**Background**

Growers and contractors in hill farming, forestry and line building carry posts, tools, saplings and sacks to places that no vehicle reaches. They need an electric quadcopter with a cargo winch that flies the load in and sets it down without landing. The same aircraft is also sold as a sprayer. Its spray heads therefore stay on, and the lifting gear shares its bay with the tank.

**Goals**

- Carry 65 kg on the hook.
- Lower and raise that load through at least 8 m, at 0.4 m/s or more even with the line fully out.
- Hold the load with the winch's power off, and shed it if the line snags.
- Hover with full load for at least 5 minutes on one battery, with a fifth of the charge kept in reserve.
- Pack down by hand, without tools, to 1.2 m wide, 1.6 m long and 1.0 m high, for a pick-up's bed.
- Refuse to start if an arm isn't secured.
- Show the pilot the view ahead and straight down.
- Let one person change the battery without tools.
- Let the lifting gear come out in 15 minutes with hand tools.

**Constraints**

- Mass ready to fly, without load: 70 kg at most.
- Battery: the fleet's 52 V, 40 Ah pack. It weighs 14.7 kg, gives 1,000 A for 10 s, and measures 250 mm across, 165 mm front to back and 246 mm high without its handle.
- Line, swivel and hook hold five times the rated load without breaking.
- A hard landing may put the whole unloaded aircraft on one leg at 2 g.
- Work in air of up to 40 °C, in dust and rain; washed down with a hose.
- Volume: 20,000 a year.
- Works cost: 7,000 euros at most, battery included.

---

**What 65 kg asks of the rotors**

I budget 59 kg for the aircraft with its battery, so it hovers at 124 kg, or 304 N a rotor. The pack holds 52 V × 40 Ah = 2.08 kWh, of which I may use 1.66.

A rotor of 1,575 mm sweeps 1.95 m². Its ideal power is 304^1.5 / √(2 × 1.2 × 1.95) = 2.45 kW. Four take 9.8 kW, and at about 61 % for blades, motors and controllers together that becomes 16 kW, or 6.2 minutes. Rotors of 1.2 m would pack more easily but need 21 kW, and 4.8 minutes misses the target. Eight rotors would survive a lost motor, but they double the motors, controllers and blades, and the cost limit rules that out. I take four large rotors. Front and rear discs on one side pass about 50 mm apart.

At 2,050 rpm I estimate 525 to 560 N a rotor. I use the lower figure for climb margin (2,100 N against 1,216 N of weight) and the upper one for strength. Each motor drives its rotor directly and gives 24 N m continuously, 45 N m at peak. Hover takes 20 to 23 N m by estimate.

There are 160,000 blades a year. Laid-up carbon would be stiffer, but the cost aim decides for one-shot moulding in PA6-GF30. The inner blade has full sections for stiffness in torsion; the outer blade keeps its mass near the nose, against flutter. A blade of about 0.33 kg with its centre of mass at 0.33 m pulls 0.33 × 0.33 × 215² = 5.0 kN at peak. An 18 mm aluminium bush spreads that pull in the root.

**Arms that must pass each other**

The arms reach 655 mm in front and 818 mm behind, while the hinge pins on one side stand 943 mm apart. Folded in one plane, the arms would collide. Detachable arms would need heavy power plugs opened in the field. So I slope the frame 8° down to the tail, and kink each arm 11.3° at its hinge: the front arms droop, the rear ones rise. Folded, the tubes pass with 188 mm of height between their axes (943 × tan 11.3°). Snap cradles on the side beams hold them.

A rear rotor at peak bends its hinge with 560 N × 0.818 m = 458 N m. The carbon tube, 50 mm with a 2 mm wall, sees a nominal 387 N m / 3,480 mm³ = 111 MPa at the root's mouth. The root is forged in 7075-T6. It is symmetrical, so one piece serves all four corners, turned over at the rear. One 12 mm dowel is the hinge; a second, 52 mm away, is caught by a hand lever that draws the root against stop screws. A plunger keeps the lever shut. A sensor in the root looks at the lever, so it answers only when the arm is home and locked.

**A frame round the bay**

Two side beams and two cross beams meet in four identical forged corner fittings. With the load hung in the middle, a front rotor bends a side beam by 560 N × 0.814 m = 456 N m at the winch bolts. In 30 × 50 × 2 mm box tube, holes deducted, that is 136 MPa. 6061-T6 yields at about 240; fatigue at the edges of the bolt holes is still to be calculated. A one-piece casting in A380, at about 160, leaves too little and needs a die a metre long. Sawn tube needs only a drilling jig, and sleeves stop the bolts from crushing it.

Each landing loop is one bent 25 mm tube in die-cast sockets, tied to the other by two braces. The hard landing gives 59 × 9.81 × 2 = 1.16 kN along one leg, which the tube's end passes to a ledge in its socket.

**The winch**

A fixed 8 m sling would be cheap, but it drags at take-off and can't lower anything while the aircraft holds its height. The drum winds 8 mm line in four layers. On the top layer the load needs 638 N × 61 mm = 39 N m; the 600 W motor and its 30:1 reducer give 43 continuously and 80 at peak. At 3,500 rpm the drum turns at 12.2 rad/s, so the bottom layer, at 40 mm radius, lifts at 0.49 m/s. The spring-applied brake holds 4 N m × 30 = 120 N m.

The reducer lies inside the drum. Beside it, it would add some 60 mm on the drive side, where the brake already ends close to the housing's wall.

A screw-driven guide lays the line. A load swung 30° sideways pushes it with 638 × tan 30° = 368 N. The stepper's 0.6 N m on a 2 mm lead, at 30 % efficiency, gives about 565 N. Its two rods slide in both side plates, which keeps it from cocking. The guide also carries a hot-wire cutter and the sensor that ends the lift.

The hook is forged in 42CrMo4 and hardened. At five times the load its back bends with 3.19 kN × 33.5 mm = 107 N m. On 10.5 × 12 mm that makes about 510 MPa with the pull added, against a tensile strength of at least 1,000.

**Power, air and covers**

Hover draws 310 to 330 A, full thrust about 850 A. Busbars in the nose feed each arm through its tube. Three loose turns of harness hold 80 mm of slack, and folding draws out 65. The winch has one plug, with separate 12 V for the cutter, so the line can be cut with the drive dead.

Front controllers sit on their tubes under louvred guards. Rear ones hang in boxes whose roof and floor slots let the rotor's wash through. These shells, the pods and most brackets are moulded nylon; the nose and winch housing are ASA. Tray, battery cradle and stays are stamped and folded. Motors' stators, bearings, radars, avionics and converters' parts are bought.

**Building and servicing it**

Beams and corners come first, in a jig; then landing gear, arms with their motors, electronics tray, nose, winch, blades and battery. The winch hangs on four M6 bolts and comes out as a unit. The battery drops on to two rails of different width, so it goes in one way round.

**Check against the brief**

- 65 kg on the hook: thrust suffices by estimate; to be tested. The line hangs 116 mm behind the rotors' middle and shifts 46 N to the rear pair, whose motors then need 327 / 304 of hover's torque, 21.5 to 24.7 N m against their 24; the upper figure is too much, so the winch must move forward or the motors be rated higher. Then the test must show whether they stay cool enough.
- 8 m of travel: met, 10 m, with five turns left on the drum.
- 0.4 m/s: met, 0.49 m/s with the line out.
- Holding without power: met, 120 N m against 39. Shedding a snagged load: the cutter is there; its action is to be tested.
- 5 minutes: 6.2 by estimate; to be tested.
- Packed size: met, about 0.87 × 1.4 × 0.88 m. Loose blades would swing about on the road, so four red hook-and-loop straps, 25 × 800 mm, not in the model yet, come in the box: the rear ones tie the folded blades to their own arm, the front ones to the side beam that they cross.
- No start with an open arm: met; all four sensors must answer, and a broken lead reads as open.
- Pilot's view: met, the camera tilts from 15° up to straight down.
- Battery change: missed as drawn. It takes no tools. A lip flush with the cradle would stand only about 10 mm clear of the pack, too little for a thumb, so the latch ends in a paddle that reaches outward and leaves 28 mm. But while one hand holds the latch open, the other lifts 14.7 kg alone. The latch must stay open by itself, but only until the pack is out, so that both hands can lift and the next pack still snaps in. While it is open, the aircraft must refuse to start; then to be tested.
- Winch out in 15 minutes: to be tested.
- 70 kg: met on the 59 kg budget. The winch is likeliest to exceed its share; at 65 kg in all, hover rises to 17 kW and 5.8 minutes.
- Battery: current met; 850 A is inside its 1,000 A, for 10 s only. The pack's body is drawn to size, but with a connector that stands out 39 mm in front, and with grooves for the rails. The buyer must say whether the fleet's pack has them; if not, socket and rails must change.
- Five times the load: met by calculation with the hook as drawn; the one that lets go by itself is still to be calculated. The swivel is the weakest bought piece, 8 kN against 3.2; the line holds 50.
- Hard landing: not shown. The ledge takes 1.16 kN at about 11 MPa, but the rear foot stands about 110 mm ahead of its leg's bend: 1.16 kN × 110 mm / 614 mm³ = 208 MPa of the tube's 240, before the splay is added. The loop's bending must be calculated, and its wall thickened if it yields; the whole gear is to be drop-tested.
- 40 °C, dust, rain and hose: to be tested, the rear controllers first.
- 20,000 a year: met in the choice of processes; every made piece suits tooling or a jig.
- 7,000 euros: not costed; every piece must be priced before release. Moulded blades, shared corner and root forgings and plain beams serve it.

Three weak spots remain. Flutter may begin at 2,100 rpm if moist nylon is at its softest, barely above the 2,050 rpm peak, so a spin test comes before any flight. First the outer blade must get weight in its nose, worked out to keep flutter well clear of peak speed even in wet nylon; that raises the 5.0 kN pull on the root, so root and hub must be calculated again. The front blades pass about 29 mm from the antennas and sag 10 mm at rest; the nose weight adds to the sag, so this gap is to be measured before the rotors first spin. And with four rotors, losing one motor loses the aircraft, perhaps on top of whoever is hooking or unhooking its load. So loads must be hooked on before take-off, with the rotors stopped and the line paid out. The hook must hold a load that hasn't been lifted yet, and let go by itself once it is set down, never in the air; it gets heavier and must again hold five times the load. The model doesn't have the new blade and hook yet, nor a latch that stays open, nor a winch further forward or stronger motors, and all four changes hold up its release.

design.py (build123d, millimetres) builds the pieces and their assembly, and ends with product, the parts list, where each made piece names the folder of its shop programs. Part 1 of 5:

FILE: design.py
"""Heavy-lift cargo winch quadcopter: four folding arms, 62 inch rotors, a 65 kg winch in the centre bay."""
import math
from collections import defaultdict
from functools import cache

from build123d import *

# The nose points to -y, so the aircraft's left is +x. Heights count from the soles of the feet.
X, Y, Z = Vector(1, 0, 0), Vector(0, 1, 0), Vector(0, 0, 1)
CUT, SIDES = Mode.SUBTRACT, (1, -1)
CLEAR = {3: 3.4, 4: 4.5, 5: 5.5, 6: 6.6, 8: 9}  # clearance holes, ISO 273
TAPPING_PILOT, TAPPING_CLEAR = 2.8, 3.8  # for 3.5 mm thread-forming screws
LEAD_IN, PRESS, HOT_PRESS, K5 = 0.5, 0.02, 0.03, 0.01  # a bearing's seats are so much under and over size
DRAFT = 2
SLOPE = math.tan(math.radians(DRAFT))
MOULD_DRAFT, FORGE_DRAFT, STEEL_DRAFT, RIB_WALL = 0.6, 3, 5, 2.5  # small mouldings, and forgings in aluminium and in steel
LEAN, FORGE_LEAN, STEEL_LEAN = (math.tan(math.radians(angle)) for angle in (MOULD_DRAFT, FORGE_DRAFT, STEEL_DRAFT))
PLAY = 0.3
HOVER = 102

# ---- Centre frame. Its middle plane, the deck, slopes down to the tail.
DECK_CENTRE, DECK_SLOPE = (0, -35, 521.5), 8
DECK = Pos(DECK_CENTRE) * Rot(-DECK_SLOPE, 0, 0)
BEAM_W, BEAM_H, BEAM_WALL, BEAM_R = 30, 50, 2, 1
SIDE_X, CROSS_Y = 185, 478
CRUSH_SLEEVE = {5: 8, 6: 9}
SHOULDER, SPIGOT_L, SPIGOT_PLAY = 35, 48, 0.6
CROSS_SPIGOT_L, SPIGOT_BORE = 72, 16  # the cross beams take most of the arms' bending
SPIGOT_SCREWS, CORNER_SCREW, CORNER_TAP = (47, 73), -5, 16  # from where the beams' axes cross
SIDE_L, CROSS_L = 2 * (CROSS_Y - SHOULDER), 2 * (SIDE_X - SHOULDER)
TRAY_BOLTS, CLIP_Y, CLIP_BOLTS, WINCH_BOLTS = (-370, -322), (-294, 294), (-15, 15), (30, 225)  # along a side beam, but a clip's bolts above and below its axis
SADDLE_BOLTS, CRADLE_BOLTS = (-55, 55), (-70, -30, 30, 70)  # along a cross beam
CLIP_W, CLIP_T, CLIP_WALL, CLIP_ACCESS, CLIP_SOCKET = 46, 18, 4, 10, (12, -32, 10)
SEAL_D, SEAL_CORD, SEAL_Z = 7, 2, (4, -107)  # the O-rings on a hose coupling's two stems
DUST_CAP_AT = (189, -330, 396)
JAW_W, JAW_T, JAW_ROOT, JAW_TIP, JAW_OPEN = 36, 1.9, 13, -9.5, 6  # the lips that hold a folded arm, from the tube's axis toward the beam
ARM_CRADLE_FOOT, ARM_CRADLE_HOLE, NUT_SLOT = 4, 6, 8.1

# ---- Arm hinge and lock. Hinge frame: x along the arm's plan, z along the pin.
HINGE_OFFSET, SWEEP, KINK = (65, -17), 25, 11.3
PIN_Y, PIN_D, KNUCKLE_R, STOP_X = 26, 12, 13, 14
BUSH_D, BUSH_L, BUSH_FLANGE, BUSH_T = 14, 12, 20, 1  # wrapped flanged bush, ISO 3547
FORK_W, FORK_H, FORK_GAP, PIN_L = 78, 67, 52.2, 65
CORNER_BORE, CORNER_BORE_L, ROOT_BORE = 24, 118, 32  # cable way
CORNER_POCKET, POCKET_DEEP = [(-53, -14, 6), (1, -14, 6), (1, 10, 6), (-26, 20, 8), (-69, 13, 6)], 10
LOCK_PIVOT, LOCK_PIN_D, LOCK_T, LOCK_GAP, LOCK_OPEN = (-30, -PIN_Y), 8, 15, 15.7, 17
LOCK_SLOT_X, LOCK_SLOT_Y, LOCK_EYE = -59, -14.5, LOCK_PIN_D + 0.1
LOCK_SENSOR, SENSOR_D, SENSOR_L = (26, 0.5 - FORK_W / 2, 0), 6.5, 18  # 2 from the shut lever
CATCH_AT, CATCH_PIN, CATCH_TRAVEL, CATCH_THREAD, CATCH_SEAT = (-45, -27), 4, 4, (8, 15), (14, 1.7)  # index plunger M8x1
CATCH_HOLE = CATCH_PIN + 0.2
STOP_GAP, STOP_SCREWS, STOP_TAP, BORE_MOUTH = 0.5, [(-12, -19), (-12, 19)], 14, 31
LEVER = [(-30, -16, 10), (-51, -20.3, 2), (-51, -32, 4), (-39, -38, 10), (-8, -46.5, 30), (32, -46.5, 30), (58, -39, 12), (68, -39.5, 2), (68, -34.5, 2), (57, -33.5, 12),
         (31, -40, 20), (13, -41.5, 4.5), (13, -22, 2), (7.4, -22, 1), (6, -25, 2), (6, -32.5, 5.5), (-8, -32.5, 5), (-18, -16, 8)]
SLEEVE_D, SOCKET_X, COLLAR_X, ROOT_END, ROOT_BOLT_X = 59, 45, 97, 127, 112
# The root's sections: station, share of the fork's tilt, half width, half height, corner radius.
ROOT = [(-KNUCKLE_R, 1, 32, FORK_H / 2, 7), (-5, 1, FORK_W / 2, FORK_H / 2, 7), (STOP_X + 3, 1, FORK_W / 2, FORK_H / 2, 7), (SOCKET_X - 3, 0.4, 35, 30.5, 18), (72, 0, 28, 28, 26), (COLLAR_X + 3, 0, 28, 28, 26)]
ROOT_LUG, ROOT_LUG_HALF, ROOT_GRIP, ROOT_WELL = (11, 10), 33, 58, 13

# ---- Arms. Arm frame: x along the tube from the hinge.
TUBE_D, TUBE_WALL, BOND = 50, 2, 0.1
BOLT_SLEEVE = (5.3, 8, 45)  # keeps the harness off the root's cross bolt
FRONT_REACH, REAR_REACH = 655, 818
FRONT_CANT, REAR_CANT, MOTOR_LEAN = 6, 12, 3  # roll about the tube, and outward lean
FOLD, BLADE_FOLD = 112, 92.5
FRONT_PARK = 24  # the folded front blades lie so far off their arm, clear of the rear controllers and of each other
ARMS = {"front left": (1, -1, 68), "front right": (-1, -1, 88), "rear left": (1, 1, 96), "rear right": (-1, 1, 80)}  # side, end, angle of the rotor
ESC_X, SHELL_WALL = {-1: -187, 1: -160}, 2.4  # the middles of the front and rear controllers, from the motor
GUARD_SLIT = 0.4  # between the halves, so that they grip the tube
# Covers of the controllers: the sleeve's ends, the screws, and each bulge as its outline at the seam, its half width and the radius of its edge.
GUARD = ((-98, 90), [(-78, 32.5), (78, 32.5), (-72, -31.5), (72, -31.5)],
         [([(-88, -6, 9), (88, -6, 9), (88, 38, 12), (78, 49, 12), (-74, 49, 14), (-88, 36, 12)], 20, 8), ([(-87, 6, 9), (-82, -39, 12), (82, -39, 12), (87, 6, 9)], 14, 8)])
BOX = ((-90, 84), [(-66, 32), (66, 32), (-68, -64), (68, -64)], [([(-82, -76, 12), (82, -76, 9), (82, 40, 9), (-82, 40, 12)], 33, 5)])
GUARD_SEAM, GUARD_BOSS = -14, 8
LOUVRES, LOUVRE_PITCH, LOUVRE_W, LOUVRE_Z, LOUVRE_LEAN, DRAIN_Z = 9, 15.5, 10, (26, 46), 8, (-36, -30)
BOX_VENTS, BOX_VENT_X = (-54, -45, -36), (-79, -73)
BOX_SLOTS, BOX_SLOT_PITCH, BOX_SLOT_W, BOX_SLOT_DEEP, BOX_SLOT_Z, BOX_SLOT_DRAFT = 4, 13, 9, 22, (-82, 46), 4  # through roof and floor, on each side of a middle rib
ESC_L, ESC_W, ESC_Z, ESC_LEADS, LEAD_HOLE = 136, 33, {-1: 45, 1: 56}, (-40, 40), 24

# ---- Motor and rotor. Motor frame: z along the shaft, from the tube's axis.
MOUNT_L, MOUNT_TOP, MOUNT_FLANGE, MOUNT_HALF, MOUNT_WEB, MOUNT_FLAT, MOUNT_FOOT = 56, 40, 32, 42, 24, 29.5, -37
MOTOR_SCREWS = [(x, y) for x in (-20, 20) for y in (-35, 35)]  # four M6
MOTOR_SPIGOT, RECESS_Z = 48, 32
SHAFT_D, BEARING_D, BEARING_W, BEARING_Z = 20, 42, 12, (40, 70)  # bearing 6004
BASE_D, BASE_TOP, STATOR_BORE, HUB_TOP = 92, 49, 52, 82
STATOR_D, STATOR_Z, SLOTS, POLES, AIR_GAP = 150, (58, 78), 36, 42, 0.6
STATOR_PIN, STATOR_PIN_AT = (5, 10), (20.5, 0, 64)  # keys the stator
BELL_D, BELL_BORE, BELL_Z = 160, 155.5, (51, 88)
LID_RIM, LID_TOP, LID_BOSS, LID_BORE, HEAD_D, HEAD_Z, PILOT_D = 90, 110, 64, 26, 34, 106, 12
AIR_HOLES, AIR_HOLE_D, AIR_HOLE_R = 6, 28, 51
FAN_D, FAN_RIM, FAN_TOP, FAN_WALL, VANES, FAN_SCREW_R = 188, 96.5, 103, 2, 18, 73
HUB_SCREWS = [(x, y) for x in (-13, 13) for y in (-20, 20)]
PIVOT_X, PIVOT_D, CLAMP_T, CLAMP_BOSS, ROOT_T, ROOT_R, WASHER_T, WASHER_D = 50, 10, 6, 21, 12, 24, 1, 36
CLAMP = [(-69, -16, 15), (-20, -29, 20), (20, -29, 20), (69, -16, 15), (69, 16, 15), (20, 29, 20), (-20, 29, 20), (-69, 16, 15)]
CLAMP_H, PIVOT_HOLE = CLAMP_T + WASHER_T + ROOT_T / 2, PIVOT_D + 0.2
PIVOT_L = 25  # shorter than the hub is thick, so that its nut sets the blade's friction
BLADE_BUSH = (PIVOT_D + 0.1, 18, ROOT_T - 0.2)  # spreads the blade's pull of 5 kN
SHANK_X, ROOT_TIP = 23, 42  # the root dies away inside the shank, without a step
ROOT_POCKETS, ROOT_POCKET, BLADE_SKIN = 6, [(12, -5.3, 1.5), (18.5, -9, 1.5), (21, 0, 8), (18.5, 9, 1.5), (12, 5.3, 1.5)], 4.2
NECK_POCKET = [(8.5, 21, 0.8), (20, 13, 1), (20, 21, 2)]
FLUTES, FLUTE_W = (0.13, 0.27, 0.41, 0.56, 0.72, 0.88), 0.065  # under the shank, as shares of the chord
ROTOR_D, CAMBER, CONING = 1575, 0.035, 2
BLADE_L = ROTOR_D / 2 - PIVOT_X
# From the pivot: station, leading edge, chord, pitch, thickness, thickness at the edges, crest (the share of the chord where it is thickest), and fullness behind the crest.
# Against flutter, full sections make the inner blade stiff in torsion, and lean ones keep the outer blade's mass near its nose
BLADE = [(16, 23, 46, 0, 11.6, 9, 0.25, 1), (SHANK_X, 23, 46, 0, 11.6, 9, 0.25, 1), (50, 23, 48, 4, 9.8, 3.5, 0.25, 8), (75, 24, 56, 7.5, 6.4, 1.8, 0.25, 8), (110, 27, 72, 10.5, 6.4, 1, 0.25, 8),
         (150, 31, 88, 12.5, 6.4, 1, 0.25, 8), (200, 35, 100, 13.5, 6.4, 1, 0.2, 8), (280, 36, 102, 14, 6.4, 1, 0.2, 5), (380, 33, 93, 13.5, 6.4, 1, 0.17, 3), (480, 29, 80, 12.5, 6, 1, 0.17, 1.5),
         (580, 24, 64, 11.5, 4.5, 1, 0.17, 1), (650, 17, 48, 10.5, 3.4, 1, 0.17, 1), (695, 5, 33, 9.5, 2.5, 1, 0.17, 1), (722, -10, 19, 8.5, 1.8, 1, 0.17, 1), (BLADE_L, -24, 7, 8, 1.2, 1, 0.17, 1)]
# The front pod's sections from its neck to its nose: station, underside, top, half width, and fullness (2 is an ellipse).
FRONT_POD = [(-95, -33.5, 23.5, 28.5, 2), (-84, -33.5, 24.5, 29, 2), (-73, -36, 28, 32, 2), (-62, -44, 37, 40, 2.2), (-50, -53, 47, 51, 2.4), (-34, -57, 55, 61, 2.5), (-12, -60, 60, 67, 2.5),
             (12, -60, 61, 68, 2.5), (36, -57, 58, 64, 2.5), (58, -51, 50, 55, 2.4), (76, -43, 38, 42, 2.3), (88, -32, 24, 28, 2.1), (94, -20, 11, 15, 2), (96, -10, 1, 5, 2)]
# The rear pod: half width, then the outline at the seam and at the flat side, as (x, z, radius).
REAR_POD = (62, [(-70, -58, 10), (128, -58, 58), (128, 48, 42), (-70, 48, 14)], [(-62, -50, 7), (44, -50, 30), (44, 36, 28), (-62, 36, 9)])
POD_PANEL, POD_PANEL_Z = [(-14, -19, 5), (40, -17, 5), (40, 8, 5), (-14, 11, 5)], 69
POD_VENTS, POD_VENT_W, POD_VENT_Z = (-33, -25, -17), 3.5, (-47, -36)
POD_SCREW, POD_SEAM_SCREWS, POD_MOUTH = (0, 23), [(-48, 31), (-46, -37)], (6, 114)
WELL_D, WELL_FLOOR, PILOT_BOSS, POD_TAP = 8, 2.4, 11, 10

# ---- Spray heads, in the motor frame
STALK_SCREWS, STALK_SEAT, SPRAY_X, CUP_TOP = (-22, 22), 5, -44, -198
STALK = [(MOUNT_FOOT - 1, 0, 30), (-68, 0, 32), (-92, 0, 40), (-130, -19, 50), (-180, SPRAY_X, 54), (-254, SPRAY_X, 54)]  # z, x, diameter
STALK_RIB = 0.3  # where the two lengthwise ribs stand, as a share of the radius
STALK_GROOVES, STALK_FLANK, STALK_MOUTH, CUP_LEAD = (-41.5, CUP_TOP + 3.5), 17, (11, 60, 38), (-204, 6, 9)
STALK_WALL, COLLAR_D, COLLAR_H, SPRAY_BODY, SPRAY_CASE_H, SPRAY_SCREW_R = 3, 64, 11, 34, 24, 21.5
DISC_D, DISC_RIBS, SPRAY_SHAFT = 88, 24, 6
VALVE, VALVE_D, VALVE_HALF, VALVE_NIPPLE = Pos(12, 0, -175) * Rot(0, 14, 0), 24, 38, (6, 48)
VALVE_SCREWS, VALVE_EAR = [(-7, 0, z) for z in (-46, 46)], (4, 7)

# ---- Landing gear
LEG_D, LEG_WALL, LEG_BEND = 25, 1.5, 50
LEG_TOPS, LEG_DROP, LEG_START = (-441, 471), 8, 14  # along the deck and under the beam; the tube begins so far down its socket
LOOP = [(250, -602, 72), (256, -505, 12), (251, -297, 92), (261, 316, 90), (277, 535, 12.5), (276, 668, 72)]  # knee, foot, raised middle, foot, knee
SOCKET_D, SOCKET_L, SOCKET_PLATE, SOCKET_WEB, SOCKET_BOLTS = 31, 78, 5, (12.5, 16.5), (38, 64)
SOCKET_BORE, SOCKET_GRIP, SOCKET_SEAT, SOCKET_LEDGE, DIE_LEAN = LEG_D + 0.2, 35, 12, 3, math.tan(math.radians(1.1))
BRACE_D, BRACE_WALL, BRACE_Z, BRACE_GAP, BRACE_BOLT = 18, 1.5, (332, 233), 17, 42
TEE_D, TEE_H, TEE_NECK, TEE_L, NECK_GRIP = 32, 50, 26, 54, 29
PAD_WALL, PAD_ARC, PAD_LUG, GUSSET_T = 4, 40, 23, 2
GUSSET = [(-6, 17.5, 2), (6, 17.5, 2), (152, 85, 2), (-74, 96, 5), (-75, 66, 30), (-68, 45, 20)]
LAMP_DOWN, LAMP_AT, LAMP_PITCH = 178, (0, -50, -2), 32  # down the leg, and from there
LAMP_W, LAMP_H, LAMP_DEEP, LAMP_ROOM, LAMP_FLOOR, LAMP_GRIP = 40, 86, 16, (33, 68), 9, 32
LED_X, LED_ROWS, LAMP_LEAD_Y, LAMP_BOARD_HOLE = 8, [13.5 * k for k in range(-2, 3)], 30.5, 3.7
LED_WINDOW, LAMP_SCREW_Y, LAMP_BOARD, LAMP_BOARD_SCREW_Y, BEZEL_T, PANE_T, BOARD_T = 10, 38.5, (31, 66), 20.25, 1.5, 2, 1.6
RADAR_D, RADAR_H, RADAR_SCREW_R, RADAR_FINS = 105, 136, 38, 18
REAR_RADAR_X, REAR_RADAR_L, REAR_RADAR_AT, HANGER_T, HANGER_W, HANGER_SLEEVE, HANGER_SCREWS = -76, 152, (-36, -70), 4, 16, 70, (-9, 9)  # its axis from the brace's

# ---- Nose, by its left side
NOSE_WALL, SEAM_Z, CHEEK_Y, BACK_Y, BROW_Y = 2.5, 560, -657, -328, -684


def drafted(y, z):
    """Where a front or back wall of the nose that starts at y on the seam has got to at height z."""
    return y + math.copysign((z - SEAM_Z) * SLOPE, (CHEEK_Y + BACK_Y) / 2 - y)


JAW = [(175, CHEEK_Y, SEAM_Z), (203, -598, SEAM_Z)]
TEMPLE, SHOULDERS = (172, drafted(CHEEK_Y, 632), 632), [(198, -548, 678), (198, -385, 684)]
CREASE, SNOUT_FOOT, SNOUT_TIP, SNOUT_TOP = (115, CHEEK_Y, SEAM_Z), (50, -717, 540), (41, -714.5, 609), (67, -685, 659)
# The hood's four lumps: the radius of their edges, and each facet by three of its corners.
CROWN = (6, [(CREASE, JAW[0], TEMPLE), (*JAW, TEMPLE), (TEMPLE, SHOULDERS[0], (199, -600, 612)), (JAW[1], (218, -540, SEAM_Z), (213, -535, 640)),
             ((218, -540, SEAM_Z), (213, -535, 640), (217, -365, SEAM_Z)), (*SHOULDERS, (213, -535, 640)), (TEMPLE, (0, *TEMPLE[1:]), SHOULDERS[0]), (*SHOULDERS, (0, -500, 716)),
             ((217, -365, SEAM_Z), (186, BACK_Y, SEAM_Z), (212, -367, 645)), ((0, BACK_Y, SEAM_Z), (186, BACK_Y, SEAM_Z), (0, drafted(BACK_Y, 660), 660)),
             ((0, -332, 675), (170, -332, 675), SHOULDERS[1])])
DOME = (60, [((85, -650, 640), (165, -545, 680), (75, -560, 708)), ((0, -640, 688), (50, -640, 688), (0, -540, 712)), ((0, -500, 725), (100, -500, 725), (0, -400, 728)),
             ((186, -548, 680), (186, -385, 684), (108, -500, 724)), ((0, -400, 728), (100, -400, 728), (0, -340, 664)), ((0, -648, 560), (50, -648, 560), (0, -645, 640)),
             ((110, -648, 560), (200, -560, 560), (197, -558, 640)), ((205, -560, 560), (205, -400, 560), (202, -400, 640)), ((0, -336, 560), (100, -336, 560), (0, -339, 640))])
SNOUT = (4, [(SNOUT_FOOT, SNOUT_TIP, (0, *SNOUT_TIP[1:])), (SNOUT_FOOT, SNOUT_TIP, CREASE), (SNOUT_TIP, SNOUT_TOP, (0, *SNOUT_TOP[1:])), (SNOUT_TOP, (106, -654, 632), (66, -600, 684)),
             ((0, -680, 669), (50, -680, 669), (0, -600, 680)), ((128, -640, 560), (128, -600, 560), (125, -600, 640)), ((0, -590, 560), (50, -590, 560), (0, -593, 640))])
EARS = (4, [((193, -616, SEAM_Z), (226, -586, SEAM_Z), (224, -585, 604)), ((226, -586, SEAM_Z), (226, -560, SEAM_Z), (224, -585, 604)), ((224, -585, 604), (196, -610, 604), (203, -572, 620)),
            ((0, -622, 560), (50, -622, 560), (0, -620, 620)), ((0, -560, 560), (50, -560, 560), (0, -562, 620)), ((0, -600, 624), (50, -600, 624), (0, -560, 624))])
# The belly's lumps, by their corners.
JOWL = [CREASE, SNOUT_FOOT, (CREASE[0], -600, SEAM_Z), (45, -707, 525), (86, -655, 525), (86, -600, 525)]
CHIN = [*JAW, (203, -566, SEAM_Z), (150, -545, SEAM_Z), (174, -656, 552), (202, -598, 552), (202, -567, 552), (150, -546, 552), (55, -625, 497), (60, -565, 497)]
LIP = [(33, -668, 540), (33, -598, 540), (30, -665, 509), (26, -655, 501), (26, -602, 501), (30, -601, 509)]
KEEL = [(148, -600, SEAM_Z), (148, -540, SEAM_Z), (138, -345, 532), (147, -599, 551), (147, -540, 551), (137, -346, 524), (52, -595, 499), (52, -560, 499), (80, -372, 512)]
LEDGE = [(83, -652, 545), (83, -600, 545), (80, -649, 516), (80, -603, 516)]
BELLY, BELLY_EDGE = (CHIN, JOWL, LIP, LEDGE, KEEL), 4
HOOD_SEAM = [SNOUT_FOOT[1:], (CHEEK_Y, SEAM_Z), (-580.5, SEAM_Z), (-573, 642), (-480, 642), (-462, 612)]  # seen from the side
BROW, BROW_Z = [(52, BROW_Y, 10), (80, -650, 20), (62, -570, 10)], (630, 707)
VENT = [(35, -709), (55.5, -688), (60.5, -688), (42, -709)]
RADAR_AT, PLINTH_D, RADAR_HOLE = (0, -595, 714), 110, 22
ANTENNA_AT, POST_D, ANTENNA_D, ANTENNA_H = (172, -512, 721), 45, 38, 30
BAR_Z, BAR_SCREW_X, BAR_LENS_X, BAR_DEEP = 689, 35, 77, 16
WHIP_AT, WHIP_L = (150, -580, 550), 80
COVER_SCREW_X, COVER_SCREW_Z = 153, (600, 648)
BELLY_POSTS, BELLY_STANDOFF = [(85, -600), (45, -440)], 60
GIMBAL_AT, GIMBAL_SCREW_X, CAMERA_DROP, YOKE_HALF, YOKE_T, SERVO_EARS = (0, -600, 497), 14, 52, 16, 7, 15
YOKE_BORE, YOKE_LEADS = 6, -21

# ---- Inside the nose
TRAY_Z, TRAY_T, TRAY_SLOT, TRAY_SCREW_X = 626, 2, (-479, 210, 18), 28
BUS_Y, BUS_PITCH, BUS_W, BUS_T, BUS_HALF, BUS_SCREW_X, CARRIER_H, CARRIER_SCREW_X = -376, 24, 18, 6, 130, 75, 14, 76
FEED_X, FEED_HOLE, GROMMET_D = -124, (-148, -416), 16  # where the board's feed leaves the busbars and passes the tray
FUSE_PITCH, LUG_T, COVER_WALL, COVER_DEEP = 30, 0.8, 1.9, 44
ARM_SOCKET_X, SOCKET_H, SOCKET_LONG, PLUG_OUT = {1: 52, -1: 98}, 18, 44, 16  # rear and front arms
PLUGS = {"Arm": [(11, -6, 5.8), (11, 6, 3.5)], "Main": [(24, -7, 6), (24, 7, 1)]}  # keyed by their corners; an arm's plug passes the corner fitting's bore
BOARD_AT, BOARD_SIZE, BOARD_HOLES, BOARD_STANDOFF = (0, -408), (200, 100), [*((x, y) for x in (-94, 94) for y in (-26, 44)), (0, -43), (0, 44)], 10
BOARD_HOLE, HEADER_PITCH, HEADER_Y, AVIONICS_BACK, FEED_AT = 3.2, 11, -40, 22, (-84, 26)
HEADERS = {"winch": 7, "winch control": 5, "right lamp": 4, "front right lock": 3, "front right arm": 4, "rear right lock": 3, "rear right arm": 4, "pilot camera": 4, "avionics": 7,
           "upper radar": 5, "rear radar": 5, "rear left arm": 4, "rear left lock": 3, "front left arm": 4, "front left lock": 3, "left lamp": 4, "spray": 5}  # with their cables' diameters
FEED_D, FEED_PITCH, CASE_H, CASE_RIM, CASE_LID_T, GASKET_T, GASKET_GAP = 4.5, 7.2, 39, 8, 1.5, 3, 2
MODULES = {"Avionics module": ((0, -568), (104, 66, 28)), "Radio module": ((-118, -535), (56, 70, 22)), "Spray module": ((118, -535), (56, 70, 22))}
MODULE_EAR = 6

# ---- Battery, in the deck's frame
BATTERY_W, BATTERY_Y, BATTERY_Z, HANDLE_Z = 250, (503, 668), (-68, 178), 244
CRADLE_T, GUIDE_T, GUIDE_SCREWS, GUIDE_SEAT, LATCH_Z, GROOVE_DEEP, BARB, UNDERCUT = 3, 16, (-45, 5), 9, 120, 6, 2.5, 0.4
RAIL_W, RAIL_LEAD = {1: 40, -1: 26}, 5  # latch and guide differ, so a pack that is turned round doesn't go in
GUIDE_WELL, DOCK_H, DOCK_BLADES, DOCK_PITCH = 10, 30, 6, 12

# ---- Winch
DRUM_AT, LINE_R, LINE_D, LINE_L, WINCH_RATIO = (0, 24, 405), 61, 8, 10000, 30
LINE_Y = 106
CORE_D, FLANGE_D, DRUM_HALF, DRUM_FLANGE = 72, 150, 36, 4
ANCHOR_AT, ANCHOR_D, KNOT_POCKET = (CORE_D / 2, -19, -21), 9, (16, 28)
OUTPUT_D, KEY_W, KEYWAY, REDUCER_D, REDUCER_PILOT, DRIVE_SCREW_R, BRAKE_SCREW_R = 16, 5, 10.3, 60, 64, 46, 36  # key to DIN 6885
CHEEK_T, IDLE_X, DRIVE_X, CHEEK_SPAN, CHEEK_WINDOWS = 8, -50, 53, (-22, 196), [(24, 338, 44), (92, 434, 34), (82, 380, 32)]
REDUCER_FACE, MOTOR_BACK, BRAKE_L, INPUT_D = 69, 97, 36.3, 11
LID_T, LID_SPAN, LID_SCREWS, TUB_SCREWS = 4, (-26, 282), (40, 130, 220), (-8, 184)
TUB_HALF, TUB_Y, TUB_Z, TUB_WALL, TUB_R, TUB_EDGE = 138, (-56, 228), 304, 2.5, 30, 18
WINDOW_HALF, WINDOW_Z, NOTCH_Y, NOTCH_W, NOTCH_Z, STATUS_Z = 85, 376, 150, 44, 385, 329
ROLLER_D, ROLLER_Z, ROLLER_GAP, END_PLAY, ROD_D = 24, 345, 12, 0.2, 10  # the long rollers take the swing fore and aft
SIDE_ROLLER_D, SIDE_ROLLER_Z, ROLLER_PIN = 20, 314.5, 6  # those on the line guide take it sideways
PLAIN_BUSH_L, PLAIN_BUSH = 8, {ROD_D: 12, ROLLER_PIN: 8}  # wrapped bushes, ISO 3547
GUIDE_Z, GUIDE_HALF, GUIDE_FRAME, GUIDE_WINDOW, GUIDE_TRAVEL = (308, 325), 9, (37, 35), (31, 27), 32
LEAD_AT, LEAD, NUT_BORE, NUT_SCREW, SLIDES = (162, 364), 2, 10.4, 8, [(y, sum(GUIDE_Z) / 2) for y in (60, 156)]
MOUTH_HALF, WIND_IN, HEAD_H, HEAD_SCREW = (28, 32), 50, 7, (24, 31)
RODS = [(LINE_Y - (ROLLER_D + LINE_D) / 2 + k * (ROLLER_D + ROLLER_GAP), ROLLER_Z) for k in (0, 1)]
STEPPER_W, STEPPER_L, STEPPER_PITCH, STEPPER_PILOT, STEPPER_FLANGE = 56.4, 62, 47.14, 38.1, 5  # NEMA 23
READER_SCREW, DRIVER_AT, DRIVER_SCREW, LEADS_WINDOW = 26, (143, 402), 42, (143, 424, 48)
BAIL_HALF, BAIL_Y, BAIL_Z, BAIL_D, BAIL_BEND, BAIL_THREAD, BAIL_WASHER = 31, 34, 231, 6, 12, 24, (6.4, 18, 1.6)

# ---- Hook
WEIGHT_D, WEIGHT_Z, RING_Z, RING_D, SWIVEL_STUD = 30, (170, 228), 148, 38, 12
STOP_D, BLOCK_Z, CLEVIS_D, CLEVIS_TOP = 108, (68, 122), 56, 90
HOOK_T, HOOK_PINS, GATE_PIN, HOOK_PIN_D, STREAMER_HOLE = 12, [(-2, 79), (14, 79)], (-18, 79), 6, (-28, 26)
HOOK = [(-11, 89, 2), (-11, 78.5, 5), (-7, 66, 2), (10, 66, 8), (28, 53, 6), (28, 28, 6), (0, 13, 8), (-22, 27, 4), (-22, 38, 1), (-35, 38, 3), (-35, 20, 6), (0, 0, 12),
        (39, 21, 10), (39, 59, 10), (23, 70, 4), (23, 89, 2)]
GATE_SEAT, SPRING_D, SPRING_WIRE, SPRING_L, SPRING_FREE, SPRING_BORE = (-18.5, 70.5), 5.5, 0.9, 24, 32, 6  # 8 N at the gate's tip
GATE = [(-24, 85, 5.5), (-24, 70, 3), (-22, 62, 3), (-22, 31, 2), (-15, 31, 3), (-15, 62, 3), (GATE_SEAT[0], 67, 1), (GATE_SEAT[0], 73.5, 0.8), (-12, 75, 3), (-12, 85, 5.5)]
GATE_OPEN, STREAMER_W, STREAMER_L, STREAMER_T, EYELET_D, SPLIT_RING_R, SPLIT_WIRE = 30, 28, 110, 2, 5.6, 11, 1.6


# ======== Features that many pieces share

def outline(corners):
    """A face through corners (x, y) or (x, y, radius)."""
    points, ends = [Vector(c[0], c[1]) for c in corners], []
    for k, corner in enumerate(corners):
        here, radius = points[k], corner[2] if len(corner) > 2 else 0
        back, on = (points[k - 1] - here).normalized(), (points[(k + 1) % len(points)] - here).normalized()
        half = math.acos(max(-1, back.dot(on))) / 2
        run = radius / math.tan(half)
        ends.append((here + back * run, here + (back + on).normalized() * (radius / math.sin(half) - radius), here + on * run) if radius else (here,))
    edges = []
    for this, following in zip(ends, ends[1:] + ends[:1]):
        edges += [Edge.make_three_point_arc(*this)] if len(this) > 1 else []
        edges += [Edge.make_line(this[-1], following[0])] if (this[-1] - following[0]).length > 1e-6 else []
    face = Face(Wire(edges))
    return face if face.normal_at().Z > 0 else -face


def oblong(x, y, radius=0):
    return [(x[0], y[0], radius), (x[1], y[0], radius), (x[1], y[1], radius), (x[0], y[1], radius)]


def both(half):
    return -half, half


def mirrored(corners):
    """The whole outline from its half at +x."""
    return [*corners, *((-c[0], *c[1:]) for c in reversed(corners))]


def shrunk(corners, by):
    """An outline with every side moved inward."""
    points, out = [Vector(c[0], c[1]) for c in corners], []
    sense = sum(points[k - 1].cross(here).Z for k, here in enumerate(points))
    for k, here in enumerate(points):
        back, on = (points[k - 1] - here).normalized(), (points[(k + 1) % len(points)] - here).normalized()
        inward, radius = by * math.copysign(1, on.cross(back).Z * sense), sum(corners[k][2:])
        moved = here + (back + on) * (inward / back.cross(on).length)
        out.append((moved.X, moved.Y, radius and max(radius - inward, 0.5)))
    return out


def ring_of(radius, count, start=0):
    return [(radius * math.cos(a), radius * math.sin(a)) for a in (math.radians(start + 360 * k / count) for k in range(count))]


def point(frame, *at):
    return (frame * Pos(Vector(*at))).position


def heading(frame, way):
    return point(frame, way) - frame.position


def slab(corners, span, plane=Plane.XY, mode=Mode.ADD):
    """Extrudes an outline between two heights over its plane."""
    extrude(plane.offset(min(span)) * outline(corners), abs(span[1] - span[0]), dir=plane.z_dir, mode=mode)


def tapered(corners, span, plane=Plane.XY, mode=Mode.ADD, lean=LEAN):
    """Extrudes an outline with draft: it has its size at the first height, and shrinks toward the second."""
    loft([plane.offset(z) * outline(shrunk(corners, abs(z - span[0]) * lean)) for z in span], ruled=True, mode=mode)


def two_way(corners, half, plane=Plane.XY, mode=Mode.ADD, lean=LEAN):
    """Extrudes an outline with draft to both sides of a parting plane."""
    loft([plane.offset(z) * outline(shrunk(corners, abs(z) * lean)) for z in (-half, 0, half)], ruled=True, mode=mode)


def side_pockets(corners, half, plane):
    """Cores a moulding out from both sides, down to a web on the parting plane."""
    for side in SIDES:
        tapered(corners, (side * RIB_WALL / 2, side * half), plane, CUT, -LEAN)


def block(x, y, z, radius=0, mode=Mode.ADD):
    slab(oblong(x, y, radius), z, mode=mode)


def rod(start, way, d, length, mode=Mode.ADD, taper=0):
    """A round boss or hole; its radius grows by taper for each millimetre."""
    plane = Plane(Vector(start), z_dir=way)
    add(Solid.make_cone(d / 2, d / 2 + taper * length, length, plane) if taper else Solid.make_cylinder(d / 2, length, plane), mode=mode)


def cored_hole(mouth, way, d, depth):
    """A moulded hole, which narrows from its mouth."""
    rod(mouth, way, d + min(depth, PILOT_BOSS) * LEAN, depth, CUT, -LEAN)


def cross_hole(middle, way, d, length):
    rod(Vector(middle) - way * (length / 2), way, d, length, CUT)


def turned(profile, mode=Mode.ADD):
    """Revolves a profile of (radius, z) about the z axis."""
    revolve(Plane.XZ * outline(profile), Axis.Z, mode=mode)


def sleeve(bore, d, z):
    turned(oblong((bore / 2, d / 2), z))


def hexagon(flats, z, mode=Mode.ADD):
    slab(ring_of(flats / math.sqrt(3), 6), z, mode=mode)


def pierced(corners, holes):
    """A flat outline with round holes (x, y, d)."""
    with BuildSketch() as sketch:
        add(outline(corners))
        for x, y, d in holes:
            with Locations((x, y)):
                Circle(d / 2, mode=CUT)
    return sketch.sketch


def flange(at, turn, angle, face, t):
    """Bends a flange on to a sheet that lies on z = 0, at an inside radius of t. The bend begins at the x axis of the frame (at, turn); the flange's face is drawn from the bend's end toward +y."""
    frame, pivot = Pos(*at) * Rot(0, 0, turn), Axis((0, 0, 2 * t if angle > 0 else -t), X * math.copysign(1, angle))
    root = face.edges().sort_by(Axis.Y)[0].bounding_box()
    section = Plane.XZ * outline(oblong((root.min.X, root.max.X), (0, t)))
    add(frame * Solid.extrude(section, Y * -3 * t))
    add(frame * Solid.revolve(section, abs(angle), pivot))
    add(frame * Solid.extrude(face.faces()[0], Z * t).rotate(pivot, abs(angle)))


def bent(corners, radius, d, wall=None):
    """Sweeps a rod or tube through its corners."""
    start, edges = corners[0], []
    for before, here, after in zip(corners, corners[1:], corners[2:]):
        a, b = (before - here).normalized(), (after - here).normalized()
        half = math.acos(a.dot(b)) / 2
        run, crest = radius / math.tan(half), radius / math.sin(half) - radius
        edges += [Edge.make_line(start, here + a * run), Edge.make_three_point_arc(here + a * run, here + (a + b).normalized() * crest, here + b * run)]
        start = here + b * run
    section = Face(Wire.make_circle(d / 2), [Wire.make_circle(d / 2 - wall)] if wall else [])
    sweep(Plane(corners[0], z_dir=corners[1] - corners[0]) * section, Wire([*edges, Edge.make_line(start, corners[-1])]))


def other_hand(piece, plane):
    with BuildPart() as twin:
        add(piece.mirror(plane))
    return twin.part


# ======== Standard parts

def make_cap_screw(d, length):
    head, key = {3: (5.5, 2.5), 4: (7, 3), 5: (8.5, 4), 6: (10, 5)}[d]
    with BuildPart() as screw:
        turned([(0, -length), (d / 2, -length), (d / 2, 0), (head / 2, 0), (head / 2, d), (0, d)])
        hexagon(key, (0.45 * d, d), CUT)
    return screw.part


def make_button_screw(d, length):
    head, key = {3: (5.7, 2), 4: (7.6, 2.5), 5: (9.5, 3), 6: (10.5, 4), 8: (14, 5)}[d]
    with BuildPart() as screw:
        turned([(0, -length), (d / 2, -length), (d / 2, 0), (head / 2, 0), (head / 2, 0.15 * d), (0.42 * d, 0.55 * d), (0, 0.55 * d)])
        hexagon(key, (0.2 * d, d), CUT)
    return screw.part


def make_tapping_screw(d, length):
    head, high = 6.6, 2.9
    with BuildPart() as screw:
        turned([(0, -length), (d / 10, -length), (d / 2, 0.8 * d - length), (d / 2, 0), (head / 2, 0), (head / 2, 0.48 * d), (head / 3, high), (0, high)])
        hexagon(0.7 * d, (high / 2, high), CUT)
    return screw.part


def make_lock_nut(d):
    flats, body, high = {4: (7, 3.2, 5), 5: (8, 4.7, 6.2), 6: (10, 5.2, 7), 8: (13, 6.8, 9.2)}[d]
    with BuildPart() as nut:
        hexagon(flats, (0, body))
        rod((0, 0, body), Z, 0.92 * flats, high - body)
        Hole(d / 2)
    return nut.part


def make_ring(bore, d, width):
    """A washer, or one ring of a ball bearing."""
    with BuildPart() as ring:
        sleeve(bore, d, (0, width))
    return ring.part


def make_dowel(d, length):
    with BuildPart() as pin:
        rod((0, 0, 0), Z, d, length)
        chamfer(pin.edges().filter_by(GeomType.CIRCLE), min(d / 10, 0.6))
    return pin.part


SHOULDER_SCREWS = {8: (11, 13, 5.5), 10: (13, 16, 7)}  # ISO 7379: length of the thread, the head's diameter and height


def make_shoulder_screw(d, length):
    (threaded, head, high), r = SHOULDER_SCREWS[d], d / 2 - 0.02
    top = length + high
    with BuildPart() as pin:
        turned([(0, -threaded), (d / 2 - 1, -threaded), (d / 2 - 1, 0), (r, 0), (r, length), (head / 2, length), (head / 2, top - 1), (head / 2 - 1, top), (0, top)])
        hexagon(d / 2, (length + 3, top), CUT)
    return pin.part


def make_stop_screw():
    with BuildPart() as screw:
        rod((0, 0, 0), -Z, 6, 10)
        hexagon(3, (-3.5, 0), CUT)
    return screw.part


def make_grommet(length, width):
    """Lines a round hole or a slot in the nose tray."""
    with BuildPart() as grommet:
        for grow, z, high, mode in ((5, -2, 2, Mode.ADD), (0, 0, TRAY_T, Mode.ADD), (5, TRAY_T, 2, Mode.ADD), (-4, -2, TRAY_T + 4, CUT)):
            with BuildSketch(Plane.XY.offset(z)):
                SlotOverall(length + grow, width + grow) if length > width else Circle((width + grow) / 2)
            extrude(amount=high, mode=mode)
    return grommet.part


def make_hinge_bush():
    with BuildPart() as bush:
        sleeve(PIN_D, BUSH_D, (BUSH_T - BUSH_L, 0))
        sleeve(PIN_D, BUSH_FLANGE, (0, BUSH_T))
    return bush.part


# ======== Centre frame

# Bolts that pass right through a beam: place, the side from which their crush sleeve goes in, and thread.
SIDE_BEAM_BOLTS = [*((Y * y, -Z, 6) for y in WINCH_BOLTS), *((Y * y, X, 5) for y in TRAY_BOLTS), *((Vector(0, y, z), X, 5) for y in CLIP_Y for z in CLIP_BOLTS)]
CROSS_BEAM_BOLTS = [*((Y * y, Z, 5) for y in SADDLE_BOLTS), *((Y * y, X, 6) for y in CRADLE_BOLTS)]


def beam_across(way):
    return BEAM_W if way == X else BEAM_H


def beam_holes(length, bolts):
    """Mouth, direction, diameter and depth."""
    spigots = [(Y * (end * (length / 2 + SHOULDER - a)), Z, 6) for end in SIDES for a in SPIGOT_SCREWS]
    return [*((middle + way * (beam_across(way) / 2), -way, CRUSH_SLEEVE[d] + 0.1, 3 * BEAM_WALL) for middle, way, d in bolts),
            *((middle + way * (beam_across(way) / 2), -way, CLEAR[d], beam_across(way) + 3) for middle, way, d in bolts + spigots)]


def box_beam(length, bolts):
    with BuildPart() as beam:
        with BuildSketch(Plane.XZ):
            RectangleRounded(BEAM_W, BEAM_H, BEAM_R)
            Rectangle(BEAM_W - 2 * BEAM_WALL, BEAM_H - 2 * BEAM_WALL, mode=CUT)
        extrude(amount=length / 2, both=True)
        for hole in beam_holes(length, bolts):
            rod(*hole, CUT)
    return beam.part


def make_side_beam():
    return box_beam(SIDE_L, SIDE_BEAM_BOLTS)


def make_cross_beam():
    return box_beam(CROSS_L, CROSS_BEAM_BOLTS)


def at_corner(x, y, radius=0):
    """A place given from the crossing of the beams, in the hinge's frame."""
    place = Vector(x - HINGE_OFFSET[0], y - HINGE_OFFSET[1]).rotate(Axis.Z, SWEEP)
    return place.X, place.Y, radius


SPIGOT_HALF, SPIGOT_HIGH = (BEAM_W - SPIGOT_PLAY) / 2 - BEAM_WALL, (BEAM_H - SPIGOT_PLAY) / 2 - BEAM_WALL
LOCK_SLOT = oblong((LOCK_SLOT_X, 30), both(LOCK_GAP / 2), 6.5)
CORNER_TAPS = [at_corner(*p)[:2] for p in [(0, CORNER_SCREW), *((0, a) for a in SPIGOT_SCREWS), *((-a, 0) for a in SPIGOT_SCREWS)]]
SPIGOT_STEPS = [[at_corner(*c) for c in oblong(both(BEAM_W / 2), (SHOULDER, SHOULDER + SPIGOT_L + 1))],
                [at_corner(*c) for c in oblong((-SHOULDER - CROSS_SPIGOT_L - 1, -SHOULDER), both(BEAM_W / 2))]]
SPIGOT_HOLLOWS = [(at_corner(-SHOULDER - CROSS_SPIGOT_L, 0), X.rotate(Axis.Z, SWEEP), SPIGOT_BORE, CROSS_SPIGOT_L - 8),
                  (at_corner(0, SHOULDER + SPIGOT_L), -Y.rotate(Axis.Z, SWEEP), SPIGOT_BORE, SPIGOT_L)]
CORNER_FACE = STOP_X - STOP_GAP


def corner_plan():
    half, end, cross_end = SPIGOT_HALF, SHOULDER + SPIGOT_L, SHOULDER + CROSS_SPIGOT_L
    heel, toe = (Vector(STOP_X - 0.03, along).rotate(Axis.Z, FOLD) + Y * PIN_Y for along in (0, STOP_X))  # the folded arm's root bears on this flat
    return [(CORNER_FACE, -18, 2), (CORNER_FACE, PIN_Y + KNUCKLE_R, CORNER_FACE), (heel.X, heel.Y, 12), (toe.X, toe.Y, 2), (-22, PIN_Y, 9), at_corner(half, 30, 9),
            at_corner(half, end, 3), at_corner(-half, end, 3), at_corner(-half, SHOULDER - 4, 9), at_corner(4 - SHOULDER, half, 9),
            at_corner(-cross_end, half, 3), at_corner(-cross_end, -half, 3), at_corner(-14, -half, 20), (-46, -37, 20), (-12, -37, 3), (-9, -18, 9)]


def corner_pockets():
    for side in SIDES:
        with BuildPart(mode=Mode.PRIVATE) as pocket:
            tapered(CORNER_POCKET, (side * (BEAM_H / 2 - POCKET_DEEP), side * (BEAM_H / 2 + 2)), lean=-2 * FORGE_LEAN)
            fillet(pocket.edges().group_by(Axis((0, 0, 0), Z * side))[0], 2.5)
        add(pocket.part, mode=CUT)


def make_corner_fitting():
    """Joins two beams and carries the hinge's knuckle, its stop screws and the lock. Turned over, it serves all four corners."""
    with BuildPart() as corner:
        slab(corner_plan(), both(BEAM_H / 2))
        corner_pockets()
        for side in SIDES:
            for step in SPIGOT_STEPS:
                slab(step, (side * SPIGOT_HIGH, side * BEAM_H), mode=CUT)
            for x, y in CORNER_TAPS:
                rod((x, y, side * BEAM_H / 2), Z * -side, 6, CORNER_TAP, CUT)
            rod((*CATCH_AT, side * BEAM_H / 2), Z * -side, *CATCH_SEAT, CUT)
        slab(LOCK_SLOT, (-LOCK_SLOT_Y, 45), Plane.XZ, CUT)
        rod((CORNER_FACE, 0, 0), -X, CORNER_BORE, CORNER_BORE_L, CUT)
        rod((CORNER_FACE, 0, 0), -X, BORE_MOUTH, BORE_MOUTH - CORNER_BORE, CUT, taper=-1)
        for hollow in SPIGOT_HOLLOWS:
            rod(*hollow, CUT)
        for y, z in STOP_SCREWS:
            rod((CORNER_FACE, y, z), -X, 6, STOP_TAP, CUT)
        with Locations(CATCH_AT):
            Hole(CATCH_THREAD[0] / 2)
        with Locations((0, PIN_Y)):
            Hole(BUSH_D / 2)
        with Locations(LOCK_PIVOT):
            Hole((LOCK_PIN_D - PRESS) / 2)
        for side in SIDES:
            rod((0, PIN_Y, side * (BEAM_H / 2 - LEAD_IN)), Z * side, BUSH_D, LEAD_IN, CUT, taper=1)
    return corner.part


ROOT_INSIDE = [((TUBE_D + BOND) / 2 + LEAD_IN, ROOT_END), ((TUBE_D + BOND) / 2, ROOT_END - LEAD_IN), ((TUBE_D + BOND) / 2, SOCKET_X), (TUBE_D / 2 - TUBE_WALL, SOCKET_X),
               (ROOT_BORE / 2, SOCKET_X - 24)]
FORK = Rot(0, -KINK, 0)  # the hinge's frame in the arm's


def root_forging():
    """The arm root as it leaves the dies, which part on its plane of symmetry. Both ends have stock."""
    sections = []
    for x, tilt, wide, high, radius in [(ROOT[0][0] - 4, 1, 28, *ROOT[0][3:]), *ROOT]:
        flank = high - wide * FORGE_LEAN
        corners = [(0, -high), (wide, -flank, radius), (wide, flank, radius), (0, high), (-wide, flank, radius), (-wide, -flank, radius)]
        sections.append(Rot(0, -KINK * tilt, 0) * (Plane.YZ.offset(x) * outline(corners)))
    with BuildPart() as forging:
        loft(sections, ruled=True)
        revolve(outline([(COLLAR_X - 30, 0), (COLLAR_X, SLEEVE_D / 2), (ROOT_END + 4, SLEEVE_D / 2), (ROOT_END + 4, 0)]), Axis.X)
        for side in SIDES:
            split(bisect_by=Plane(point(FORK, -KNUCKLE_R - 2.5, 0), z_dir=heading(FORK, Vector(1, -side * FORGE_LEAN))))
            split(bisect_by=Plane((ROOT_END + 2.5, 0, 0), z_dir=(-1, -side * FORGE_LEAN, 0)))
        two_way(oblong(both(ROOT_LUG[0]), both(ROOT_LUG[1]), 5), ROOT_LUG_HALF, Plane.XZ.shift_origin((ROOT_BOLT_X, 0, 0)), lean=FORGE_LEAN)
        for side in SIDES:
            rod((ROOT_BOLT_X, side * ROOT_GRIP / 2, 0), Y * side, ROOT_WELL, 6, CUT, 2 * FORGE_LEAN)
    return forging.part


def make_arm_root():
    """A socket for the tube, with a fork in which the hinge pin and the lock pin lie flush. It droops at the front; turned over, it rises at the rear."""
    fork, wide = Plane(FORK), both(FORK_W)
    with BuildPart() as root:
        add(root_forging())
        split(bisect_by=Plane.YZ.offset(ROOT_END), keep=Keep.BOTTOM)
        revolve(outline([(x, r) for r, x in [(0, 0), (0, ROOT_END), *ROOT_INSIDE, (ROOT_BORE / 2, 0)]]), Axis.X, mode=CUT)
        slab(oblong((-50, -KNUCKLE_R), wide), both(FORK_H), fork, CUT)
        slab(oblong((-50, STOP_X), wide), both(FORK_GAP / 2), fork, CUT)
        for side in SIDES:
            cross_hole((0, side * PIN_Y, 0), fork.z_dir, PIN_D - PRESS, FORK_H + 2)
        cross_hole((ROOT_BOLT_X, 0, 0), Y, CLEAR[5], FORK_W)
        cross_hole(point(FORK, LOCK_SENSOR[0], 0), Y, SENSOR_D + BOND, FORK_W)
    return root.part


def make_lock_lever():
    """Its hook's ramp draws the lock pin in until the arm root bears on the stop screws; shut, the pull runs through its pivot."""
    with BuildPart() as lever:
        slab(LEVER, (0, LOCK_T))
        with Locations(LOCK_PIVOT):
            Hole(LOCK_EYE / 2)
        with Locations(CATCH_AT):
            Hole(CATCH_HOLE / 2)
    return lever.part


def make_catch_body():
    with BuildPart() as body:
        rod((0, 0, 0), -Z, *CATCH_THREAD)
        hexagon(10, (0, 5))
        Hole(CATCH_PIN / 2 + 0.03)
    return body.part


def make_catch_plunger():
    """Springs into the shut lever, so that it can't shake open."""
    r, tip = CATCH_PIN / 2, -CATCH_THREAD[1] - CATCH_TRAVEL
    with BuildPart() as plunger:
        turned([(0, tip), (r - 0.3, tip), (r, tip + 0.3), (r, 5.3), (5, 5.3), (5, 8), (8, 9.5, 1), (8, 13, 2), (0, 13)])
    return plunger.part


def make_lock_sensor():
    """Rides in the arm root and looks at the lever's handle, so it answers only when the arm is home and the lever shut."""
    with BuildPart() as sensor:
        rod((0, 0, 0), Z, SENSOR_D, SENSOR_L)
        chamfer(sensor.edges().filter_by(GeomType.CIRCLE), 0.3)
    return sensor.part


def make_cable_clip():
    """Carries the harness along a side beam's inner face, and parks a hose coupling underneath."""
    x, z, stem = CLIP_SOCKET
    with BuildPart() as clip:
        two_way(oblong((-2 * CLIP_WALL, CLIP_W), both(BEAM_H / 2 - 0.5), 5), CLIP_T / 2, Plane.XZ)
        split(bisect_by=Plane.YZ)
        two_way(oblong((CLIP_WALL, CLIP_W - 3), both(BEAM_H / 2 - CLIP_WALL), 1.5), CLIP_T / 2, Plane.XZ, CUT, -LEAN)
        rod((x, 0, z), Z, stem + 6, 9)
        rod((x, 0, z), Z, stem + PLAY, 8.5, CUT)
        for bolt in CLIP_BOLTS:
            rod((0, 0, bolt), X, CLEAR[5], 2 * CLIP_WALL, CUT)
            rod((CLIP_W, 0, bolt), -X, CLIP_ACCESS, 2 * CLIP_WALL, CUT)
    return clip.part


CRADLE_AT = Vector(SIDE_X + BEAM_W / 2, CLIP_Y[0])

def cradle_seat():
    """On the folded left front arm's axis where it passes its cradle, in the deck's frame: x along the tube, y toward the beam."""
    tube = Pos(SIDE_X + HINGE_OFFSET[0], HINGE_OFFSET[1] - CROSS_Y) * Rot(0, 0, -SWEEP) * Pos(0, PIN_Y) * Rot(0, 0, FOLD) * Pos(0, -PIN_Y) * Rot(0, KINK, 0)
    return tube * Pos(point(tube.inverse(), CRADLE_AT).X, 0)


CRADLE_FOOT = cradle_seat().inverse() * Pos(CRADLE_AT)  # on the beam's face, x outward


def make_left_arm_cradle():
    """A boxed bracket with a saddle, whose two lips spring 2 mm each over the folded arm's tube. Ribs trap its nuts. Turned over, it serves the rear arm."""
    foot, (_, y, z), half = Plane(CRADLE_FOOT * Plane.YZ.location), CRADLE_FOOT.position, JAW_W / 2
    top, under = z + BEAM_H / 2 - 1, z - BEAM_H / 2 + 1
    box = [(y + 8, top), (y - 22, top, 8), (34, 20, 6), (JAW_ROOT - 3, 20), (JAW_ROOT - 3, -20), (52, -20, 8), (y - 12, under, 4), (y + 8, under)]
    with BuildPart() as room:
        tapered(shrunk(box, RIB_WALL), (half, RIB_WALL - half), Plane.YZ)
        split(bisect_by=foot.offset(ARM_CRADLE_FOOT))
        rod((half, 0, 0), -X, TUBE_D + 2 * RIB_WALL, JAW_W, CUT, LEAN)
        fillet(room.edges().group_by(Axis.X)[0], RIB_WALL / 2)
        for bolt in CLIP_BOLTS:
            _, seat, level = point(CRADLE_FOOT, ARM_CRADLE_FOOT, 0, bolt)
            flank = level - math.copysign(NUT_SLOT / 2, bolt)
            tapered(oblong((seat - 7, y), (flank, flank - math.copysign(RIB_WALL, bolt))), (-half, half / 2), Plane.YZ, CUT)
    with BuildPart() as cradle:
        tapered(box, (half, -half), Plane.YZ)
        split(bisect_by=foot)
        rod((half, 0, 0), -X, TUBE_D + 2 * JAW_T, JAW_W, taper=-LEAN)
        rod((half, 0, 0), -X, TUBE_D, JAW_W, CUT, LEAN)
        split(bisect_by=Plane((0, JAW_TIP, 0), z_dir=(LEAN, 1, 0)))
        add(room.part, mode=CUT)
        for bolt in CLIP_BOLTS:
            cross_hole(point(CRADLE_FOOT, ARM_CRADLE_FOOT / 2, 0, bolt), Y, ARM_CRADLE_HOLE, 2 * ARM_CRADLE_FOOT)
    return cradle.part


def make_right_arm_cradle():
    return other_hand(make_left_arm_cradle(), Plane.YZ)


def make_hose_coupling():
    """An elbow with a fluted union nut, a strainer bowl beside it and a thumb latch."""
    stem = CLIP_SOCKET[2] / 2
    with BuildPart() as coupling:
        turned([(0, 8), (stem, 8), (stem, 0), (11, 0), (11, -28), (15, -32), (15, -56), (17, -58), (17, -74), (14, -78), (14, -92, 6), (11, -102), (stem, -102), (stem, -112), (0, -112)])
        for x, y in ring_of(17, 10):
            rod((x, y, -59), -Z, 4, 14)
        rod((0, 0, -22), Y, 10, 24)
        slab([(0, -16), (-27, -16, 5), (-31, -50, 6), (-29, -68, 4), (0, -68)], both(9), Plane.XZ)
        for z, d, length in ((-30, 22, 26), (-56, 25, 10)):
            rod((-19, 0, z), -Z, d, length)
        slab([(12, -34), (18, -38, 2), (24, -56, 1), (21, -57, 1), (12, -44)], both(5), Plane.XZ)
        for z in SEAL_Z:
            turned(oblong((SEAL_D / 2, stem), (z - 1.3, z + 1.3)), CUT)
    return coupling.part


def make_coupling_seal():
    with BuildPart() as seal:
        Torus((SEAL_D + SEAL_CORD) / 2, SEAL_CORD / 2)
    return seal.part


def make_dust_cap():
    with BuildPart() as cap:
        turned([(0, 0), (7, 0), (9, -4), (9, -17), (7, -17), (7, -4), (0, -4)])
    return cap.part


def make_coupling_cap():
    bore = (CLIP_SOCKET[2] + PLAY) / 2
    with BuildPart() as cap:
        turned([(0, -15.5), (bore - 0.1, -15.5, 1), (bore + 0.1, 0), (10, 0), (10, -2.5), (8.2, -2.5, 1), (7.8, -18, 3.5), (0, -18)])
        for x, y in ring_of(8.2, 8):
            rod((x, y, -1), -Z, 3, 13, taper=-SLOPE)
    return cap.part


# ======== Arms

def make_arm_tube(reach, cant):
    """Carbon tube. Its outer holes are turned against the root's by the motor's cant."""
    end = 1 if reach == REAR_REACH else -1
    with BuildPart() as tube:
        with BuildSketch(Plane.YZ.offset(SOCKET_X)):
            Circle(TUBE_D / 2)
            Circle(TUBE_D / 2 - TUBE_WALL, mode=CUT)
        extrude(amount=reach + MOUNT_L / 2 - SOCKET_X)
        cross_hole((ROOT_BOLT_X, 0, 0), Y, CLEAR[5], SLEEVE_D)
        cross_hole((reach, 0, 0), Y.rotate(Axis.X, cant), CLEAR[5], SLEEVE_D)
        for x in ESC_LEADS:
            rod((reach + ESC_X[end] + x, 0, 0), Z.rotate(Axis.X, cant) * -end, LEAD_HOLE, TUBE_D, CUT)
    return tube.part


def make_speed_controller(end):
    """Potted in a finned case that saddles the tube; its leads leave through two collars underneath. In the rear boxes it has deeper fins."""
    with BuildPart() as case:
        slab(mirrored([(ESC_W / 2, 0), (ESC_W / 2, ESC_Z[end], 6)]), both(ESC_L / 2), Plane.YZ)
        cross_hole((0, 0, 0), X, TUBE_D, ESC_L)
        with Locations((0, 0, 60)), GridLocations(8, 1, 16, 1):
            Box(5, ESC_W, 42, mode=CUT)
        for x in ESC_LEADS:
            rod((x, 0, TUBE_D / 2 + 1), -Z, LEAD_HOLE - 0.4, 5)
    return case.part


def screw_wells(places, floor, inset):
    """Sinks wells for screws into a half shell, down to that height over the seam."""
    for x, y in places:
        rod((x, y, floor - inset), Z, WELL_D + 1.4 * inset, 80, CUT, taper=SLOPE / 2)


def seam_screws(places, threaded, boss=PILOT_BOSS):
    """One half takes the screws' heads, the other their threads."""
    for x, y in places:
        if threaded:
            rod((x, y, 0), Z, 7, boss - 1, taper=SLOPE)
        rod((x, y, 0), Z, TAPPING_PILOT if threaded else TAPPING_CLEAR, boss + 1, CUT)


def cover_body(cover, inset, threaded):
    """Half a controller's guard or box as a solid, seam on z = 0."""
    (inboard, outboard), screws, bulges = cover
    with BuildPart() as body:
        rod((inboard, 0, -GUARD_SLIT / 2), X, TUBE_D + 2 * (SHELL_WALL - inset), outboard - inboard)
        slab([(outboard, 0), (outboard - TUBE_D * SLOPE, TUBE_D), (inboard + TUBE_D * SLOPE, TUBE_D), (inboard, 0)], both(TUBE_D), Plane.XZ, Mode.INTERSECT)
        for corners, half, radius in bulges:
            with BuildPart() as bulge:
                tapered(shrunk(corners, inset), (0, half - inset), lean=SLOPE)
                fillet(bulge.edges().group_by(Axis.Z)[-1], radius - inset)
        screw_wells(screws, GUARD_BOSS if threaded else WELL_FLOOR, inset)
    return body.part


def cover_bore():
    return Solid.make_cylinder(TUBE_D / 2, 4 * ESC_L, Plane((-2 * ESC_L, 0, -GUARD_SLIT / 2), z_dir=X))


def cover_half(cover, threaded):
    with BuildPart() as shell:
        add(cover_body(cover, 0, threaded))
        add(cover_body(cover, SHELL_WALL, threaded), mode=CUT)
        seam_screws(cover[1], threaded, GUARD_BOSS)
    return shell.part


def guard_half(threaded):
    with BuildPart() as guard:
        add(cover_half(GUARD, threaded))
        skin, tube = TUBE_D / 2 + SHELL_WALL, Axis((0, 0, -GUARD_SLIT / 2), X)
        notch = Pos(GUARD_SEAM, 0, skin - GUARD_SLIT / 2) * (Plane.XZ * outline([(0, -0.8), (1.2, 0.4), (-1.2, 0.4)]))
        revolve(notch.rotate(tube, -36), tube, 88, mode=CUT)
        for k in range(LOUVRES):
            x = (k - (LOUVRES - 1) / 2) * LOUVRE_PITCH
            low, high = x - LOUVRE_LEAN / 2, x + LOUVRE_LEAN / 2
            louvre = [(low - LOUVRE_W / 2, LOUVRE_Z[0]), (low + LOUVRE_W / 2, LOUVRE_Z[0]), (high + LOUVRE_W / 2, LOUVRE_Z[1]), (high - LOUVRE_W / 2, LOUVRE_Z[1])]
            drain = oblong([x - LOUVRE_PITCH / 2 + edge for edge in both(LOUVRE_W / 2)], DRAIN_Z)
            for slot in (louvre, drain)[:1 + bool(k)]:
                tapered(slot, (21, 4), mode=CUT, lean=SLOPE)
    return guard.part


def box_slots():
    """The way of the rotor's wash through a box. The slots are open to the seam, so they draw with the core."""
    with BuildPart() as slots:
        for x in (side * (k + 1) * BOX_SLOT_PITCH for side in SIDES for k in range(BOX_SLOTS)):
            tapered(oblong([x + edge for edge in both(BOX_SLOT_W / 2)], BOX_SLOT_Z), (0, BOX_SLOT_DEEP), lean=math.tan(math.radians(BOX_SLOT_DRAFT)))
        fillet(slots.edges().group_by(Axis.Z)[-1], 2)
    return slots.part


def box_half(threaded):
    """Plain-sided; cooling air comes in at its roof and its inboard end, and leaves through its floor, with any water."""
    with BuildPart() as box:
        add(cover_half(BOX, threaded))
        for z in BOX_VENTS:
            tapered(oblong(BOX_VENT_X, (z, z + 5)), (34, 22), mode=CUT, lean=SLOPE)
        add(box_slots(), mode=CUT)
    return box.part


def make_controller_box_screw_half():
    return box_half(False)


def make_controller_box_boss_half():
    return other_hand(box_half(True), Plane.XY)


def make_guard_screw_half():
    return guard_half(False)


def make_guard_boss_half():
    return other_hand(guard_half(True), Plane.XY)
